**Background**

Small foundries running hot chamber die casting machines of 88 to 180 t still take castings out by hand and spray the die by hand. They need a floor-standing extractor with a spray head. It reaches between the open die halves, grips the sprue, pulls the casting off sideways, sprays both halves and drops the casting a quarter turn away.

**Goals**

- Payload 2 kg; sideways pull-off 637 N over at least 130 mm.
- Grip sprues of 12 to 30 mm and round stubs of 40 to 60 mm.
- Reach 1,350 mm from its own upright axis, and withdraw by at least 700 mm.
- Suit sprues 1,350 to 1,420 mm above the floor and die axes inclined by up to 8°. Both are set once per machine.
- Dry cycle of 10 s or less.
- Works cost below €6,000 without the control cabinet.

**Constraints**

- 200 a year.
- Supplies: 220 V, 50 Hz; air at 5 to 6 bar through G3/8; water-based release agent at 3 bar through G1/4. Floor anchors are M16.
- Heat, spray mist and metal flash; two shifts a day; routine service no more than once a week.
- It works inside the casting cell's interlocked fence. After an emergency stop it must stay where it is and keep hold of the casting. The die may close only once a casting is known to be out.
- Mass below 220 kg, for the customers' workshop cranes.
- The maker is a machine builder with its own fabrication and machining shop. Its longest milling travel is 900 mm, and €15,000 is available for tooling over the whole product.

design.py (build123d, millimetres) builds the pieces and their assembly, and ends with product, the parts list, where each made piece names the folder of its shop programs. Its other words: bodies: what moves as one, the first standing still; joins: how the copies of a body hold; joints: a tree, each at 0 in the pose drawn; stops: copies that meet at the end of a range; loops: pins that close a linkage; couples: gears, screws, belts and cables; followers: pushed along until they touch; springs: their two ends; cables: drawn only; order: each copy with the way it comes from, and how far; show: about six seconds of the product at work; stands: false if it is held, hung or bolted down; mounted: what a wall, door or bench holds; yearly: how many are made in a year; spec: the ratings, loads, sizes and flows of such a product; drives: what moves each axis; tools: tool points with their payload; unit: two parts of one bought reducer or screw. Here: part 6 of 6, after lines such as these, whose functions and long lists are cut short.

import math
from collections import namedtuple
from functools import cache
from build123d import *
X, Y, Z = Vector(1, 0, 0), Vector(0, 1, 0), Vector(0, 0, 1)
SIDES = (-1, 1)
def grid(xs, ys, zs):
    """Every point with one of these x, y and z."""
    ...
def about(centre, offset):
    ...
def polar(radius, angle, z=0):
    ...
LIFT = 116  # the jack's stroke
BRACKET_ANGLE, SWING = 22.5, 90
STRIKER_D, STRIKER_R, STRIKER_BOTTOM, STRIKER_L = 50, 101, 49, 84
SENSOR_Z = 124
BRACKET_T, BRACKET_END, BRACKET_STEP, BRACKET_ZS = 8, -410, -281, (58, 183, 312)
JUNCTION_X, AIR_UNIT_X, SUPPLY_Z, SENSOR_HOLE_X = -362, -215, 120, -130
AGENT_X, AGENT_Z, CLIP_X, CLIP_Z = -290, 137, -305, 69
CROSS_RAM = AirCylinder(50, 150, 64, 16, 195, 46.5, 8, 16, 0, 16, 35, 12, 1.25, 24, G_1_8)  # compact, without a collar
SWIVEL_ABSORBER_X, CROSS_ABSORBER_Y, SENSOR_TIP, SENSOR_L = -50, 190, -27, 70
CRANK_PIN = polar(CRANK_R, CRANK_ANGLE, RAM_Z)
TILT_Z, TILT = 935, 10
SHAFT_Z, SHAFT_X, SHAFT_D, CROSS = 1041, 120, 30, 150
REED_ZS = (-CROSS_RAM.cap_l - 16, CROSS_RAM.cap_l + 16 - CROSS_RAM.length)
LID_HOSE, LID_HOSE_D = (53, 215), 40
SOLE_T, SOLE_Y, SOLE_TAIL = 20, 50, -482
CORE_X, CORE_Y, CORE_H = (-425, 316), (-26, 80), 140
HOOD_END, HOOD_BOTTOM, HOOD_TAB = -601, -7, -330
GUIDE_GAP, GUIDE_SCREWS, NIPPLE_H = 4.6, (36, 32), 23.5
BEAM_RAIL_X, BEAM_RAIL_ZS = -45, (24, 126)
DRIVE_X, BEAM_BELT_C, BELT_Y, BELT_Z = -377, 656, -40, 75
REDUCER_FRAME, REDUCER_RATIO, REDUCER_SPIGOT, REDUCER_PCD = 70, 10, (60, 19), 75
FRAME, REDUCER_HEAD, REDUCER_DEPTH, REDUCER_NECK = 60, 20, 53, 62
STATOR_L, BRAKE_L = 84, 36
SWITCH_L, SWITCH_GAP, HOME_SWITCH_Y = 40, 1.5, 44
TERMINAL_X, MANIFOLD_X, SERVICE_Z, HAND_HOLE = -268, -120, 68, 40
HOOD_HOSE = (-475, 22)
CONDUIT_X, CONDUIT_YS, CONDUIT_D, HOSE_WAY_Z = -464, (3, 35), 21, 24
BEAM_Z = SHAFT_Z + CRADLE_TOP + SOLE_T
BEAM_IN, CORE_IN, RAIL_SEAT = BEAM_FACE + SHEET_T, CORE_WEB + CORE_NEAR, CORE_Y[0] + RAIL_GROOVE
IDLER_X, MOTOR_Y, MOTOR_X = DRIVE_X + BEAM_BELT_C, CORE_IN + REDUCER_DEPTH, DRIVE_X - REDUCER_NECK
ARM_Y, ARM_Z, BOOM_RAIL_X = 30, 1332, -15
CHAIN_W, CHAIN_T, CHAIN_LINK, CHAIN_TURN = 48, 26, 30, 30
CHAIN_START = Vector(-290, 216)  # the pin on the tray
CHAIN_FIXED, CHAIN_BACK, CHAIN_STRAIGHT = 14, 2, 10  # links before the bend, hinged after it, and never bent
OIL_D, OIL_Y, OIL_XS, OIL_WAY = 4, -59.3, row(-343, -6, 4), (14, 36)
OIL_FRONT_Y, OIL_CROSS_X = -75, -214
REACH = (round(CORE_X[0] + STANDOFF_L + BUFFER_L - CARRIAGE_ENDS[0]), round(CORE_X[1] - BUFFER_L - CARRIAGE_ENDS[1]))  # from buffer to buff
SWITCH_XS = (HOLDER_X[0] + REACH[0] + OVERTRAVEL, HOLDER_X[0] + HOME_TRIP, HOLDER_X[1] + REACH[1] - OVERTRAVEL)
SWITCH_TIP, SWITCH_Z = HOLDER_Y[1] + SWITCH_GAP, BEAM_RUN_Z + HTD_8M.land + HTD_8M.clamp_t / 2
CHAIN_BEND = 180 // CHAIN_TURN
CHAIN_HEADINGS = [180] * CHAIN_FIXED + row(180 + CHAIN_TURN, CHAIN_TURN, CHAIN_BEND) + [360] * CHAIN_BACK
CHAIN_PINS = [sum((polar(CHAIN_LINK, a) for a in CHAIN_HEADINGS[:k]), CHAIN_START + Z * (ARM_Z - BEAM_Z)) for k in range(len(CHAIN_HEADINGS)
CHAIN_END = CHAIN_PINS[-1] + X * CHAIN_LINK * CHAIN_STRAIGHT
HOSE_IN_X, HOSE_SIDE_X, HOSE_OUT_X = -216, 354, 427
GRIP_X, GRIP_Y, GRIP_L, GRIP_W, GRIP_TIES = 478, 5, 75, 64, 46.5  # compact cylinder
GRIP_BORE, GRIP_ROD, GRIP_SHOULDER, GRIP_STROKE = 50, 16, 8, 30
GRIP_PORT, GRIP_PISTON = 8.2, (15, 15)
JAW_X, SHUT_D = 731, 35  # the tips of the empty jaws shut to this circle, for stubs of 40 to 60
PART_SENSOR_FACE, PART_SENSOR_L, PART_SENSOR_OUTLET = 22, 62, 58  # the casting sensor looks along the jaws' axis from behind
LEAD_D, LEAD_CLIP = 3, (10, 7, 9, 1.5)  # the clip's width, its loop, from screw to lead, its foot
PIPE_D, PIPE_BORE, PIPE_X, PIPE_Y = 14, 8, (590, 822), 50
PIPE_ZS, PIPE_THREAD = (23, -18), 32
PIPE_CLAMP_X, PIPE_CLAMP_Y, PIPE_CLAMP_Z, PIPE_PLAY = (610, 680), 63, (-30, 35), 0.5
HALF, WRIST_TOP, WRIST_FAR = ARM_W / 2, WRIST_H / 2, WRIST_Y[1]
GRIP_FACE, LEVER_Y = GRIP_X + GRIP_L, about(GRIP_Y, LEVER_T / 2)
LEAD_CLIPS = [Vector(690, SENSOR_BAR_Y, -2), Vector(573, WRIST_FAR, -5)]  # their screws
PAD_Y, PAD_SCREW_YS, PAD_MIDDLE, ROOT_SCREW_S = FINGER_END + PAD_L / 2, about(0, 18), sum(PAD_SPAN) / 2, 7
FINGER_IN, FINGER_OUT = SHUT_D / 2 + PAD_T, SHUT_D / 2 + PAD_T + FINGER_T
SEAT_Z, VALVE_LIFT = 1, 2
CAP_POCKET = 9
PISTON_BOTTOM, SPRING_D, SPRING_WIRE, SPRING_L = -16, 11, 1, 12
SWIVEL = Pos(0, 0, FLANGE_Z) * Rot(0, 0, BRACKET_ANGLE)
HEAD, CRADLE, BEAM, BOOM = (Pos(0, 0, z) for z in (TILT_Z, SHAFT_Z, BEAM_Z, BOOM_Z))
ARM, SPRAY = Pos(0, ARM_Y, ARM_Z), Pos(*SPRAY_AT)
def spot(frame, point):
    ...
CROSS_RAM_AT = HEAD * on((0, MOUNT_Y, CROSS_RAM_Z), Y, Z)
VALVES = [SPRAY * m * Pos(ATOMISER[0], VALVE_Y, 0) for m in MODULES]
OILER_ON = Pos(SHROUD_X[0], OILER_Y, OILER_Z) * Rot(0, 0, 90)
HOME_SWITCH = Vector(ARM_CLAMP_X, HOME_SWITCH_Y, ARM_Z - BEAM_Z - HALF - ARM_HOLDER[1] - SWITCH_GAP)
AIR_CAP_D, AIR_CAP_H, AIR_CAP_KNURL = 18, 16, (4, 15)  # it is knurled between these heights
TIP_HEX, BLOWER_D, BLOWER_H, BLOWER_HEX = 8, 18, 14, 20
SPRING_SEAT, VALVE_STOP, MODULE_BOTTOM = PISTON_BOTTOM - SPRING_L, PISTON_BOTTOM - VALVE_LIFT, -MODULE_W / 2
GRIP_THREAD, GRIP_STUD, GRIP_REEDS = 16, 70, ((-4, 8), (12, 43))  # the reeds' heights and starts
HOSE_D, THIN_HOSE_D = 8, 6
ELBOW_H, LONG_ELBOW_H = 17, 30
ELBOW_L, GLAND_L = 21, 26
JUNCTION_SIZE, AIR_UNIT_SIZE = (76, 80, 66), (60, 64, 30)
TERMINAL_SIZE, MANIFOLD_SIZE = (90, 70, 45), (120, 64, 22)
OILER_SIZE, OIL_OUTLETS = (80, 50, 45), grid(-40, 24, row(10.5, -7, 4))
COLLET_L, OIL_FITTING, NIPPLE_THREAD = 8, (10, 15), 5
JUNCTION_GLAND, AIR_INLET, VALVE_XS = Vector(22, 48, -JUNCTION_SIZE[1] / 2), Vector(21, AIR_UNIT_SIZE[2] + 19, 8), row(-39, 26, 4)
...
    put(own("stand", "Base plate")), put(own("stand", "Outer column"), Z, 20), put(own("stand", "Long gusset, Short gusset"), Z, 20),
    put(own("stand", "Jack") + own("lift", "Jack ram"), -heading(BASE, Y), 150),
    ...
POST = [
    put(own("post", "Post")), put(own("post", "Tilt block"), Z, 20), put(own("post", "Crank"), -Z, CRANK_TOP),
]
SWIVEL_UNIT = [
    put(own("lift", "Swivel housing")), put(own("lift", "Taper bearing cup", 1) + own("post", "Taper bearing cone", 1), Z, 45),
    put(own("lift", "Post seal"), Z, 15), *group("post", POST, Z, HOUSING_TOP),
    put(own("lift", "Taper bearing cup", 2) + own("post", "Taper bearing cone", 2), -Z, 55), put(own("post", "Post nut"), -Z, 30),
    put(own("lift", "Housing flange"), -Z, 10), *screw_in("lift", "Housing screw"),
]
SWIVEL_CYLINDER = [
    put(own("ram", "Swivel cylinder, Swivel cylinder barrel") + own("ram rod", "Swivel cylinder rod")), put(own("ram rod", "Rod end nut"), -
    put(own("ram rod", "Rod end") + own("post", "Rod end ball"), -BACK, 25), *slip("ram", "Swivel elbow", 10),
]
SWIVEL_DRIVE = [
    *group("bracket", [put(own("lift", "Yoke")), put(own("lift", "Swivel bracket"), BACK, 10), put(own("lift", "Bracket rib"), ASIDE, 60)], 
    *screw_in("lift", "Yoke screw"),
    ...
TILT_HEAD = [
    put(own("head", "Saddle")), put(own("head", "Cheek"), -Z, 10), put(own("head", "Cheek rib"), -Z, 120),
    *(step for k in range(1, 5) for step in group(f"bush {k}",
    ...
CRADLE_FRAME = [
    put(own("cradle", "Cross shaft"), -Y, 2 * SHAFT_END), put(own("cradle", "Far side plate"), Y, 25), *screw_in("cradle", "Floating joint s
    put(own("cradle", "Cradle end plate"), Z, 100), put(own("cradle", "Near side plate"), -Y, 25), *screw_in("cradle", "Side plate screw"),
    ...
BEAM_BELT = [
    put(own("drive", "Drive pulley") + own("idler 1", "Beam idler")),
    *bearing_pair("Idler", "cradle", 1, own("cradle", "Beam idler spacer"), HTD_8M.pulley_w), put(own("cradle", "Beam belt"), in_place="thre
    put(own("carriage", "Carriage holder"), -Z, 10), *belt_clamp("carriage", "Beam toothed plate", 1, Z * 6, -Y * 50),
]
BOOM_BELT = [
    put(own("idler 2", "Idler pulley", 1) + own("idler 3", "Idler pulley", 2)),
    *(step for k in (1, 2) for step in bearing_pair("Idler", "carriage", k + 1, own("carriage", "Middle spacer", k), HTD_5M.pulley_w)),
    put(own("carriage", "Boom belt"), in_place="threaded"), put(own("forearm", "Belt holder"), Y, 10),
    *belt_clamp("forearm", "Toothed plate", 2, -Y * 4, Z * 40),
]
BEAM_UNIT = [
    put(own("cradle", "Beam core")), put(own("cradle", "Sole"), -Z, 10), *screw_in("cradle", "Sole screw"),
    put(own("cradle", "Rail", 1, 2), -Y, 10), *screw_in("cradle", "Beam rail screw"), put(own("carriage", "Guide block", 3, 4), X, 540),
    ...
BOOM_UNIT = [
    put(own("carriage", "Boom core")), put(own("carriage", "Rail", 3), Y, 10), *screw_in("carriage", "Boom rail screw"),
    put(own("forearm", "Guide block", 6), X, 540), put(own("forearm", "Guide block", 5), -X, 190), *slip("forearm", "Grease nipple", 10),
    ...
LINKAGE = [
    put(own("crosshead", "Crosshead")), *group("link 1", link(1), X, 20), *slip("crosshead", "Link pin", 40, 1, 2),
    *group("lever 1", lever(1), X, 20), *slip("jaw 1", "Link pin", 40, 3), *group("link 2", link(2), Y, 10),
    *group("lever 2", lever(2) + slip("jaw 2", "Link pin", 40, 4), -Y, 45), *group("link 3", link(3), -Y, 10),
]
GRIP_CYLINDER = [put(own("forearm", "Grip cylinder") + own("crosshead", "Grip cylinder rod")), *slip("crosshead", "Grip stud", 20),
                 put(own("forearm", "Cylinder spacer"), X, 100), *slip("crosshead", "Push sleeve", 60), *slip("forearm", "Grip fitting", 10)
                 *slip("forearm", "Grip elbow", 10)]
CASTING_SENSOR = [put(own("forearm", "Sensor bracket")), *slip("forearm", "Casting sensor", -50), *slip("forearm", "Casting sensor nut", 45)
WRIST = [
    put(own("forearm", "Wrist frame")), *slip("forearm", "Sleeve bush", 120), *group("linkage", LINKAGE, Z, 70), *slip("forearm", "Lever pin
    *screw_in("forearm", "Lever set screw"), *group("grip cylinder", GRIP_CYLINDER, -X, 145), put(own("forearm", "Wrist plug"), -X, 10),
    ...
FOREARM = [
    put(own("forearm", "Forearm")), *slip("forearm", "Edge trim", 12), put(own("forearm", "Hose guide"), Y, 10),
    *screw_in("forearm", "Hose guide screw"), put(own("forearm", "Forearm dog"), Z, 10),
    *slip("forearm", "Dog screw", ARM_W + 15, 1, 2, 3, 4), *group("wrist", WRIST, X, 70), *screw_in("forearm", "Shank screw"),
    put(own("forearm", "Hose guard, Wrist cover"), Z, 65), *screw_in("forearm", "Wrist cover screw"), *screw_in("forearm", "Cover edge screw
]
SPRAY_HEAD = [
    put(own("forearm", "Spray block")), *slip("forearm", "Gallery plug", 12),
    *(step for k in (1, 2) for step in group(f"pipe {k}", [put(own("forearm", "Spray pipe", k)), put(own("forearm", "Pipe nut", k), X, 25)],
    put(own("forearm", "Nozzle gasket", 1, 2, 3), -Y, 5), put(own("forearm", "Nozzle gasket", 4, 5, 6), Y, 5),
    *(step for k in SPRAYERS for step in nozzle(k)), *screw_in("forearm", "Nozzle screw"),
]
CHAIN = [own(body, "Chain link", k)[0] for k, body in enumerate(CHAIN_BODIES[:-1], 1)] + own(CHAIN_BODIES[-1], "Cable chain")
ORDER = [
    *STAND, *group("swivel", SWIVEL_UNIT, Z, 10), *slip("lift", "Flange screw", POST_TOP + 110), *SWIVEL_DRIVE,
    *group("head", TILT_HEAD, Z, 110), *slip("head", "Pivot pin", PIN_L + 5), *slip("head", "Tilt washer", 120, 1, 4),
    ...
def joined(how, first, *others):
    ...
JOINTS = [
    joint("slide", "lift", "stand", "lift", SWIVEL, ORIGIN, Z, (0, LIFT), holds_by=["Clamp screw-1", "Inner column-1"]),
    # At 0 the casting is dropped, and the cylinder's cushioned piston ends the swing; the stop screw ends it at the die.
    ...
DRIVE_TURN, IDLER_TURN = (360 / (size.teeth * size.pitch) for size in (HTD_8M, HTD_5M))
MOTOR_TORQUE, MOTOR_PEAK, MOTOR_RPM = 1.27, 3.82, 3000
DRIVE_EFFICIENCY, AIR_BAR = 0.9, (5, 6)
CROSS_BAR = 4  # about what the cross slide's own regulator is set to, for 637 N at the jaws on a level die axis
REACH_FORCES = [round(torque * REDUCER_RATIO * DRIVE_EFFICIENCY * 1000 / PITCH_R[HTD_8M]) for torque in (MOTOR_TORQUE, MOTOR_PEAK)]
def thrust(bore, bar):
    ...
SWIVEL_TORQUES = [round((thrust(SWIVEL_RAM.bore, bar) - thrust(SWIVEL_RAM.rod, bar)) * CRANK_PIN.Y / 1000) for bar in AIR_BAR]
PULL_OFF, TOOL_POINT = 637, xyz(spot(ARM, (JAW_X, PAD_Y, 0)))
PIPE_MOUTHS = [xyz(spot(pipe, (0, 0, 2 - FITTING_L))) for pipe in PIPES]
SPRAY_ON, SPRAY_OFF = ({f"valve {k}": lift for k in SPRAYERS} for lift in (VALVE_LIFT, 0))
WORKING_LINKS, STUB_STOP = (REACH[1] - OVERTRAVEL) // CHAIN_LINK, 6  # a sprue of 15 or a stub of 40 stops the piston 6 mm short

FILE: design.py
FLOWS = [
    {"of": "air", "bar": AIR_BAR[1], "in": PIPE_MOUTHS[0], "out": xyz(spot(PLACES["Blow nozzle"][4], (0, 0, BLOWER_H - 2))), "bore": 1},
    {"of": "air", "bar": AIR_BAR[1], "in": PIPE_MOUTHS[0], "out": xyz(spot(PLACES["Air cap"][1], (4, 0, AIR_CAP_H - 6))), "bore": 1},
    {"of": "water-based release agent", "bar": 3, "in": PIPE_MOUTHS[1], "out": xyz(spot(PLACES["Liquid tip"][1], (0, 0, CAP_POCKET + AIR_CAP_H - 1))),
     "bore": 0.5, "open": SPRAY_ON, "shut": SPRAY_OFF},
]


def roll(first, last):
    way = 1 if last > first else -1
    return [{"move": {"reach": k * CHAIN_LINK, **{body: CHAIN_TURN * ((0 <= n + k - CHAIN_FIXED < CHAIN_BEND) - (0 <= n - CHAIN_FIXED < CHAIN_BEND))
                                                for n, body in enumerate(CHAIN_BODIES)}}, "seconds": 0.07, "steady": True}
            for k in range(first + way, last + way, way)]


# ---------------------------------------------------------------- cables and hoses
def leg(body, frame, *corners, radius=0):
    return [(body, spot(frame, p), radius) for p in corners]


def route(d, finish, *legs):
    """A cable along these corners, which it rounds with four diameters' radius unless they name one."""
    bodies, points, radii = zip(*(corner for part in legs for corner in part))
    ways = [(b - a).normalized() for a, b in zip(points, points[1:])]
    cuts = [0, *((radius or 4 * d) * math.tan(math.radians(a.get_angle(b)) / 2) for a, b, radius in zip(ways, ways[1:], radii[1:])), 0]
    for k, (a, b) in enumerate(zip(points, points[1:])):
        share = min(1, (b - a).length / max(cuts[k] + cuts[k + 1], 0.001))
        cuts[k], cuts[k + 1] = cuts[k] * share, cuts[k + 1] * share
    through = []
    for k, way in enumerate(ways):
        for n, point in ((k, points[k] + way * cuts[k]), (k + 1, points[k + 1] - way * cuts[k + 1])):
            if not through or math.dist(through[-1][1], xyz(point)) > 1:
                through.append([bodies[n], xyz(point), xyz(way)])
    return {"d": d, "finish": finish, "through": through}


def from_elbow(body, place, out, height=ELBOW_H):
    """The last two corners of a hose that ends in this elbow."""
    return leg(body, place, (ELBOW_L + out, 0, height), (ELBOW_L - 14, 0, height))


def from_port(body, place, port, out):
    """The first two corners of a hose that starts in this push-in port."""
    return leg(body, place, port.at, port.at + port.way * out)


def through_chain(height, lane, left=0):
    """Through the chain, which clamps it at both ends, so far left of its middle; through the guide into the forearm and along inside it."""
    bend = [p + polar(left, a + 90 - CHAIN_TURN / 2, height) for p, a in list(zip(CHAIN_PINS, CHAIN_HEADINGS))[CHAIN_FIXED:CHAIN_FIXED + CHAIN_BEND]]
    run, turn_in = CHAIN_END.Y - ARM_Y + left, HOSE_IN_X + left
    return [*leg("cradle", BEAM, CHAIN_PINS[0] + Vector(CHAIN_LINK, -left, height)), *leg("carriage", BEAM, *bend),
            *leg("forearm", ARM, (CHAIN_END.X + CHAIN_LINK, run, height), (turn_in, run, height), (turn_in, lane, height))]


RUBBER, BLUE = "black rubber", "#1c62c8 plastic"
CROSS_LOOP_Z, CHAIN_STACK = 1000, {2: -8.5, 3: -1, 4: 5.5, 5: 12}  # the heights of the hoses in the chain, by their valve ports
LEAD_STACK, LEAD_ASIDE = (-5, 0, 5), 6.5  # the three leads are tied beside the hoses
LOOP_BOTTOM, LOOP_R = -150, 70
FAR_WALL, AIR_UNIT_AT = CORE_Y[1], PLACES["Air unit"][0]
BOX_SIDE, UNIT_SIDES, INLET_Y = JUNCTION_X + JUNCTION_SIZE[0] / 2, about(AIR_UNIT_X, AIR_UNIT_SIZE[0] / 2), BRACKET_T / 2 + CLIP_Y
SENSOR_PLUGS = [xyz(p + Vector(TERMINAL_X, FAR_WALL, SERVICE_Z)) for p in TERMINAL_SOCKETS]
CONDUIT_STARTS = [Vector(JUNCTION_X, BRACKET_T / 2, SUPPLY_Z + 3) + JUNCTION_GLAND, Vector(CLIP_X, INLET_Y, CLIP_Z + CLIP_H / 2)]


def in_conduit(k, dx=0, dy=0):
    """From the junction box or the clip down through the hanging loop and up to the sole, so far off the conduit's middle."""
    start, (x, y), top = CONDUIT_STARTS[k], ((-446, 170), (-439, 200))[k], ((-456, -14), (-449, 20))[k]
    hanging = leg("lift", SWIVEL, start, (start.X, start.Y, LOOP_BOTTOM), (x, y, LOOP_BOTTOM), (x, y, 40), radius=LOOP_R)
    rising = leg("cradle", BEAM, (*top, -200), (CONDUIT_X, CONDUIT_YS[k], -90), (CONDUIT_X, CONDUIT_YS[k], -SOLE_T - 6), radius=LOOP_R)
    return [(body, p + Vector(dx, dy), radius) for body, p, radius in hanging + rising]


def into_clip(dx, dy, knee, *corners):
    """The same for a lead that comes along these corners, and turns down into the second conduit at the height of knee."""
    way = in_conduit(1, dx, dy)
    return [*leg("lift", SWIVEL, *corners), ("lift", way[0][1] + Z * (knee - CONDUIT_STARTS[1].Z), 0), *way[1:]]


def into_box(dx, dz, y):
    """The last corners of a lead that leaves the beam's core for the terminal strip."""
    return (TERMINAL_X + dx, y, SERVICE_Z + dz), (TERMINAL_X + dx, FAR_WALL + STRIP_Y[0], SERVICE_Z + dz)


def up_to_chain(start, x, height):
    return leg("cradle", BEAM, start, (x, CHAIN_START.Y, start.Z), (x, CHAIN_START.Y, CHAIN_END.Z + height))


def from_valve(k, lane, aside=0):
    start = VALVE_PORTS[k].at + Vector(MANIFOLD_X, FAR_WALL, SERVICE_Z)
    ahead = [("cradle", spot(BEAM, start + Y * 2 * COLLET_L), 0)] if aside else []
    first, *others = up_to_chain(start, start.X + aside, CHAIN_STACK[k])
    return [first, *ahead, *others, *through_chain(CHAIN_STACK[k], lane)]


def wrist_lead(k, *corners):
    """From its socket through the chain and the forearm, out by the side window and along these corners."""
    plug, height, y = Vector(SENSOR_PLUGS[k + 2]), LEAD_STACK[k], CHAIN_START.Y - LEAD_ASIDE
    return route(LEAD_D, RUBBER, leg("cradle", BEAM, plug, (plug.X, y, plug.Z), (plug.X + 42, y, CHAIN_END.Z + height)),
                 through_chain(height, 18, LEAD_ASIDE), leg("forearm", ARM, *grid(HOSE_SIDE_X - 6, (18, WRIST_FAR + 2), height), *corners))


def oil_line(k, block_number, *corners):
    """From the lubricator through the boom's core and the tube guide, and along these corners to a block of the beam's rails."""
    outlet, x = spot(OILER_ON, OIL_OUTLETS[k]), OIL_XS[k]
    return route(OIL_D, "clear", leg("carriage", BOOM, outlet, (outlet.X, OIL_Y, outlet.Z), (x, OIL_Y, outlet.Z)),
                 leg("carriage", BEAM, (x, OIL_Y, CORE_H + 2), *corners, radius=3 * OIL_D), leg("carriage", OIL_INLETS[block_number], (0, 0, 3)))


def down_the_lid(start, dx, dy, rise_y, top):
    """Through the far lid, and in a loop that takes up the cross stroke to this height on the head."""
    x, y = LID_HOSE[0] + dx, LID_HOSE[1] + dy
    return [*leg("cradle", BEAM, start, (start[0], y, start[2]), (x, y, start[2]), (x, y, CROSS_LOOP_Z - BEAM_Z)),
            *leg("head", HEAD, (x, rise_y, CROSS_LOOP_Z - TILT_Z), (x, rise_y, top))]


# The cabinet, which is left out, feeds the junction box through three plugs: power, signals and encoder. Its rails:
#   220 V AC 50 Hz, 10 A: the servo drive (2.8 A rated, 8.5 A peak), which feeds the motor by 4 x 0.75 mm2, earth included.
#   24 V DC, 4.5 A: brake (0.3 A, from the drive's brake output) and nine valve coils (0.1 A each), on PLC outputs;
#     six proximity switches, four reed switches and the casting sensor (10 to 20 mA each), on PLC inputs.
#   5 V DC, 0.2 A, from the drive: the encoder, by a screened pair.
#   Air, 5 to 6 bar, enters the air unit at G3/8, and release agent, 3 bar, its inlet at G1/4.
# The first conduit carries motor, brake and encoder leads from the junction box. The second, which ends in a clip outside that box,
# carries the 19-core signal cable, air and release agent.
# The stop button's safety relay takes the drive's torque off, applies the brake and opens the dump valve. The pilot check blocks then
# lock the swivel and the cross slide where they stand, and the gripper, on a bistable valve behind a check valve, keeps its casting.
# The soft-start valve brings the air back slowly.
# The gripper's reeds report "open" and "shut empty". The casting sensor, set to see as far as the pads' tips, is on only while a sprue or
# stub stands between them. The die is released to close only when that sensor is on and the switch under the forearm's own holder is on,
# so a broken lead, a lost supply or a missed pick keeps it open. The sensor must also go off after every drop, or the next cycle is refused.
# The lubricator, which has its own battery, oils the beam's four blocks; the forearm's two are greased from below.
BAR_CLIP, WRIST_CLIP = (p + Vector(0, LEAD_CLIP[1] / 2, LEAD_CLIP[2]) for p in LEAD_CLIPS)
OIL_BACK_X, OIL_BLOCK_Y, (OIL_LOW, OIL_HIGH) = OIL_XS[-1] - 5, RAIL_SEAT - NIPPLE_H, BEAM_RAIL_ZS
CABLES = [
    # conduits, with a loop for the swivel
    *(route(CONDUIT_D, RUBBER, in_conduit(k)) for k in (0, 1)),
    # motor, brake and encoder
    *(route(d, RUBBER, in_conduit(0, dx, dy),
            leg("cradle", BEAM, (CONDUIT_X + dx, CONDUIT_YS[0] + dy, 12), (x, -14, z), (x, -14, BELT_Z + FRAME / 2 + 6),
                (x, MOTOR_Y - half, BELT_Z + FRAME / 2 + 6)))
      for d, dx, dy, x, z, half in ((7, 3.6, 0, MOTOR_X - STATOR_L + 18, 60, 10), (4.5, -2.2, -4, MOTOR_X - STATOR_L - 18, 50, 8),
                                    (5.5, -2.6, 3.2, MOTOR_X - STATOR_L - BRAKE_L - 15, 40, 9))),
    # signal cable through the beam to the terminal box
    route(6, RUBBER, into_clip(-2.9, -3.1, 104, (BOX_SIDE - 4, INLET_Y, 104)),
          leg("cradle", BEAM, *((x, CONDUIT_YS[1] - 3.1, HOSE_WAY_Z + 3) for x in (CONDUIT_X - 2.9, TERMINAL_X - 80)),
              *into_box(-9, 0, CONDUIT_YS[1] - 3.1))),
    # air and release agent out of the hood, and along the beam's far side to the manifold
    *(route(port.d, finish, into_clip(dx, dy, *source),
            leg("cradle", BEAM, (CONDUIT_X + dx, CONDUIT_YS[1] + dy, HOOD_HOSE[1]), (HOOD_HOSE[0] + side, FAR_WALL + out, HOOD_HOSE[1]),
                (HOOD_TAB, FAR_WALL + port.at.Y, SERVICE_Z + port.at.Z - drop)), from_port("cradle", MANIFOLD_AT, port, drop)[::-1])
      for port, finish, dx, dy, side, out, drop, source in (
          (MANIFOLD_INLETS[0], BLUE, 3.4, 0, 6, 38, 38, [110, (UNIT_SIDES[0], INLET_Y, 110)]),
          (MANIFOLD_INLETS[1], RUBBER, -2.9, 3.1, -6, 48, 47, [91, (AGENT_X, INLET_Y, AGENT_Z - 6), (AGENT_X, INLET_Y, 116)]))),
    # home and overtravel switches and valve coils to the terminal box
    *(route(3, RUBBER, leg("cradle", BEAM, (x, SWITCH_TIP + SWITCH_L, SWITCH_Z), (x, y, SWITCH_Z), *into_box(dx, dz, y + 28)))
      for x, y, dx, dz in zip(SWITCH_XS, (34, 34, 40), (2, 9, 13), (-9, -8, 0))),
    route(3, RUBBER, leg("cradle", BEAM, HOME_SWITCH - Z * SWITCH_L, (HOME_SWITCH.X, HOME_SWITCH.Y, SERVICE_Z + 9), *into_box(6, 9, 68))),
    route(6, RUBBER, leg("cradle", TERMINAL_AT, (TERMINAL_SIZE[0] / 2, *COIL_LEAD)),
          leg("cradle", MANIFOLD_AT, (-MANIFOLD_SIZE[0] / 2 - SOCKET_L, *COIL_LEAD))),
    # oil to the beam's four blocks
    oil_line(0, 3, (OIL_XS[0], OIL_FRONT_Y, OIL_HIGH), (OIL_CROSS_X, OIL_FRONT_Y, OIL_HIGH), (OIL_CROSS_X, OIL_BLOCK_Y, OIL_HIGH)),
    oil_line(1, 2, *grid(OIL_XS[1], OIL_FRONT_Y, (OIL_HIGH, OIL_LOW)), *grid(OIL_CROSS_X, (OIL_FRONT_Y, OIL_BLOCK_Y), OIL_LOW)),
    oil_line(2, 0, (OIL_XS[2], OIL_FRONT_Y, OIL_HIGH), *grid(OIL_BACK_X, (OIL_FRONT_Y, OIL_BLOCK_Y), OIL_LOW)),
    oil_line(3, 1, (OIL_BACK_X, OIL_BLOCK_Y, OIL_HIGH)),
    # spray air, release agent, the gripper's two hoses, its two switches and the casting sensor, through the chain
    route(HOSE_D, BLUE, from_valve(2, -10), leg("forearm", ARM, *grid(416, -10, (CHAIN_STACK[2], -66)), *grid(458, PIPE_Y, (-66, PIPE_ZS[0])),
                                                (PIPE_X[0] - 3, PIPE_Y, PIPE_ZS[0]))),
    route(THIN_HOSE_D, RUBBER, from_valve(3, 0), leg("forearm", ARM, (426, 0, CHAIN_STACK[3]), (433, -2, -83), (490, 28, -83),
                                                     (496, PIPE_Y, PIPE_ZS[1]), (PIPE_X[0] - 3, PIPE_Y, PIPE_ZS[1]))),
    route(THIN_HOSE_D, RUBBER, from_valve(4, 8), leg("forearm", ARM, *grid(438, 8, (CHAIN_STACK[4], -74))),
          leg("forearm", PLACES["Grip fitting"][0], *grid(0, 0, (42, 4)))),
    route(THIN_HOSE_D, RUBBER, from_valve(5, 17, 14), leg("forearm", ARM, *grid(HOSE_SIDE_X + 6, (17, 64), CHAIN_STACK[5]), (440, 64, -4),
                                                          (GRIP_FACE - GRIP_PORT, 64, -4)),
          from_elbow("forearm", PLACES["Grip elbow"][0], 64 - GRIP_Y - ELBOW_L, LONG_ELBOW_H)),
    *(wrist_lead(k, *grid((430, GRIP_X + start), WRIST_FAR + 2, z)) for k, (z, start) in zip((0, 2), GRIP_REEDS)),
    wrist_lead(1, (430, WRIST_FAR + 2, WRIST_CLIP.Z), (GRIP_FACE, WRIST_CLIP.Y, WRIST_CLIP.Z), WRIST_CLIP + X * 18,
               (PIPE_CLAMP_X[0] - 4, BAR_CLIP.Y, BAR_CLIP.Z), BAR_CLIP + X * 12,
               *grid(about(JAW_X - 11, 5), PART_SENSOR_FACE + PART_SENSOR_OUTLET, 0)),
    # cross cylinder and its switches
    *(route(HOSE_D, BLUE, down_the_lid(xyz(port.at + Vector(MANIFOLD_X, FAR_WALL, SERVICE_Z)), dx, 0, 112, 140), from_elbow("head", place, 24))
      for place, port, dx in zip(CROSS_ELBOWS, VALVE_PORTS, (-9, 12))),

    *(route(3, RUBBER, down_the_lid(plug, 1, dy, 126 + dy / 3, 132), leg("head", HEAD, (-48, 126 + dy / 3, 132)),
            leg("head", place, (0, 48, 30), (0, 35.5, 20), (0, 35.5, 12)))
      for place, plug, dy in zip(at(CROSS_RAM_AT, grid(0, 0, REED_ZS), Z, -X), SENSOR_PLUGS, (-8, 8))),
    # swivel cylinder, its sensors and its valve
    route(HOSE_D, BLUE, from_port("lift", AIR_UNIT_AT, AIR_OUTLETS[1], 42), leg("lift", SWIVEL, (UNIT_SIDES[1] + 42, 117, 138)),
          from_elbow("ram", RAM_ELBOWS[0], 70)),
    route(HOSE_D, BLUE, from_port("lift", AIR_UNIT_AT, AIR_OUTLETS[2], 42), leg("lift", SWIVEL, (UNIT_SIDES[1] + 42, 117, 116), (-270, 117, 116)),
          from_elbow("ram", RAM_ELBOWS[1], 60)),
    route(4, RUBBER, leg("lift", SWIVEL, (SENSOR_TIP - SENSOR_L, -STRIKER_R, SENSOR_Z), (SENSOR_HOLE_X, -STRIKER_R, SENSOR_Z),
                         (SENSOR_HOLE_X, 22, SENSOR_Z), (SENSOR_HOLE_X, 22, 158), (-180, 12, 158), (-270, 12, 158), (BOX_SIDE, 12, 153))),
    route(4, RUBBER, leg("lift", SWIVEL, (SENSOR_TIP - SENSOR_L, STRIKER_R, SENSOR_Z), (-120, STRIKER_R, SENSOR_Z), (-120, 40, 162), (-180, 17, 162),
                         (-270, 17, 160), (BOX_SIDE, 17, 153))),
    route(5, RUBBER, leg("lift", SWIVEL, (UNIT_SIDES[0], 29, 116), (BOX_SIDE, 29, 116))),
]

product = {
    "name": "Die casting extractor with spray head",
    "yearly": 200,
    "pieces": PIECES,
    "bodies": BODIES,
    "joins": [
        *joined("weld", "Base plate-1", *copies("Outer column, Long gusset, Short gusset")),
        *joined("weld", "Outer column-1", *copies("Long gusset, Short gusset")),
        *joined("rests", "Jack-1", "Base plate-1"),
        *joined("weld", "Inner column-1", *copies("Column foot, Column flange")),
        *joined("weld", "Post-1", "Tilt block-1", "Crank-1"),
        *joined("weld", "Yoke-1", "Swivel bracket-1", "Bracket rib-1"),
        *joined("weld", "Swivel bracket-1", "Bracket rib-1"),
        *joined("press", "Swivel housing-1", *copies("Taper bearing cup, Post seal")),
        *(j for k in (1, 2) for j in joined("press", f"Trunnion lug-{k}", f"Trunnion bush-{k}")),
        *(j for k in (1, 2) for j in joined("press", f"Striker-{k}", *copies("Striker bearing outer ring", 2 * k - 1, 2 * k))),
        *joined("weld", "Saddle-1", *copies("Cheek, Cheek rib")),
        *(j for k in (1, 2) for j in joined("weld", f"Cheek-{k}", *copies("Cheek rib", 2 * k - 1, 2 * k))),
        *(j for k in (1, 2) for j in joined("weld", f"Beam angle-{k}", *copies("Angle web", 2 * k - 1, 2 * k))),
        *(j for k, wheel in enumerate(copies("Beam idler, Idler pulley"), 1)
          for j in joined("press", wheel, *copies("Idler bearing outer ring", 2 * k - 1, 2 * k))),
        *joined("press", "Slider-1", *copies("Boom dowel")),
        *joined("press", "Wrist frame-1", "Sleeve bush-1"),
        *joined("press", "Crosshead-1", *copies("Link pin", 1, 2)),
        *(j for k in (1, 2) for j in joined("press", f"Jaw lever-{k}", f"Link pin-{k + 2}", *copies("Lever bush", 2 * k - 1, 2 * k))),
        *(j for k in (1, 2, 3) for j in joined("press", f"Link-{k}", *copies("Link bush", 2 * k - 1, 2 * k))),
    ],
    "joints": JOINTS,
    "stops": [
        *({"joint": "lift", "at": end, "between": ["Jack ram-1", "Jack-1"]} for end in (0, LIFT)),
        {"joint": "swivel", "at": -SWING, "between": ["Crank-1", "Stop screw-1"]},
        *({"joint": "tilt", "at": end, "between": ["Cheek-1", "Tilt lock screw-1"]} for end in (-TILT, TILT)),
        *({"joint": "cross", "at": end, "between": ["Cross cylinder rod-1", "Cross cylinder-1"]} for end in about(0, CROSS / 2)),
        *({"joint": "reach", "at": end, "between": ["Slider-1", buffer]} for end, buffer in zip(REACH, copies("Buffer", 1, 2))),
        *({"joint": "forearm", "at": end, "between": ["Forearm dog-1", buffer]} for end, buffer in zip(REACH, copies("Buffer", 3, 4))),
        *({"joint": "grip", "at": end, "between": ["Grip cylinder rod-1", "Grip cylinder-1"]} for end in (-GRIP_STROKE, 0)),
        *({"joint": f"valve {k}", "at": end, "between": [f"Valve piston-{k}", f"{name}-{k}"]} for k in SPRAYERS
          for end, name in ((0, "Nozzle body"), (VALVE_LIFT, "Valve cap"))),
    ],
    "loops": [
        {"between": ["ram rod", "post"], "at": xyz(spot(SWIVEL, CRANK_PIN)), "axis": xyz(Z)},
        *({"between": [f"link {n}", f"jaw {k + 1}"], "at": xyz(spot(ARM, TAILS[k] + Y * y)), "axis": xyz(Y)} for n, (k, y) in enumerate(LINKS, 1)),
    ],
    "couples": [
        {"follows": "drive pulley", "drive": "reach", "ratio": DRIVE_TURN, "between": ["Drive pulley-1", "Beam toothed plate-1"],
         "belt": "Beam belt-1"},
        {"follows": "idler 1", "drive": "drive pulley", "between": ["Beam idler-1", "Drive pulley-1"], "belt": "Beam belt-1"},
        {"follows": "motor", "drive": "drive pulley", "ratio": REDUCER_RATIO, "between": ["Reducer input-1", "Reducer output-1"], "unit": True},
        {"follows": "idler 2", "drive": "reach", "ratio": -IDLER_TURN, "between": ["Idler pulley-1", "Toothed plate-1"], "belt": "Boom belt-1"},
        {"follows": "idler 3", "drive": "idler 2", "between": ["Idler pulley-2", "Idler pulley-1"], "belt": "Boom belt-1"},
        {"follows": "forearm", "drive": "idler 2", "ratio": -1 / IDLER_TURN, "between": ["Toothed plate-2", "Idler pulley-1"],
         "belt": "Boom belt-1"},
    ],
    "followers": [
        {"joint": "swivel absorber 1", "between": ["Swivel absorber rod-1", "Striker-1"], "toward": 1},
        {"joint": "swivel absorber 2", "between": ["Swivel absorber rod-2", "Striker-2"], "toward": 1},
        *({"joint": f"cross absorber {k}", "between": [f"Cross absorber rod-{k}", "Saddle-1"], "toward": 1} for k in (1, 2)),
    ],
    "springs": [{"copy": f"Valve spring-{k + 1}", "from": ["forearm", xyz(spot(place, (0, 0, SPRING_SEAT)))],
                 "to": [f"valve {k + 1}", xyz(spot(place, (0, 0, PISTON_BOTTOM)))]} for k, place in enumerate(VALVES)],
    "cables": CABLES,
    "order": ORDER,
    "drives": [
        # The swivel is rated on its weaker, pulling stroke, where the crank's lever is shortest;
        # the cross slide on the stroke that pulls the casting off.
        {"joint": "swivel", "by": ["Swivel cylinder-1", "Swivel cylinder rod-1"], **dict(zip(("rated", "peak"), SWIVEL_TORQUES)), "speed": 60},
        {"joint": "cross", "by": ["Cross cylinder-1", "Cross cylinder rod-1"], "rated": PULL_OFF, "peak": round(thrust(CROSS_RAM.bore, CROSS_BAR)),
         "speed": 250},
        {"joint": "reach", "by": ["Motor stator-1", "Motor rotor-1"], "rated": REACH_FORCES[0], "peak": REACH_FORCES[1],
         "speed": MOTOR_RPM * 6 / REDUCER_RATIO / DRIVE_TURN, "brake": True},
        {"joint": "grip", "by": ["Grip cylinder-1", "Grip cylinder rod-1"], "speed": 100,
         **{word: round(thrust(GRIP_BORE, bar)) for word, bar in zip(("rated", "peak"), AIR_BAR)}},
    ],
    "tools": [{"on": "Wrist frame-1", "at": TOOL_POINT, "payload_kg": 2}],
    "show": [
        {"move": {"swivel": -SWING, "grip": -GRIP_STROKE, "cross": CROSS / 2}, "seconds": 1.5},
        *roll(0, WORKING_LINKS),
        {"move": {"cross": -CROSS / 2}, "seconds": 0.6},
        {"move": {"grip": -STUB_STOP}, "seconds": 0.3},
        {"move": {"cross": CROSS / 2}, "seconds": 0.6},
        {"move": SPRAY_ON, "seconds": 0.2},
        *roll(WORKING_LINKS, 0),
        {"move": {"swivel": 0, "cross": 0, **SPRAY_OFF}, "seconds": 1.5},
        {"move": {"grip": -GRIP_STROKE}, "seconds": 0.3},
        {"move": {"grip": 0}, "seconds": 0.3},
    ],
    "spec": {"grams": 160000, "volts": 220, "watts": 400, "mates": [["Air unit-1", "G3/8"], ["Agent inlet-1", "G1/4"]], "flows": FLOWS,
             "loads": [{"on": "Wrist frame-1", "newtons": PULL_OFF, "way": xyz(-Y), "at": TOOL_POINT},
                       *({"on": f"Finger-{k}", "newtons": PULL_OFF / 2, "way": xyz(-Y), "at": xyz(spot(ARM, (JAW_X, PAD_Y, -s * FINGER_IN)))}
                         for k, s in enumerate(SIDES, 1))]},
    # It is anchored to the floor inside the cell's fence, whose gate switch stops it: the boom's belt lies open from below.
    "stands": False,
    "mounted": ["Base plate-1"],
}
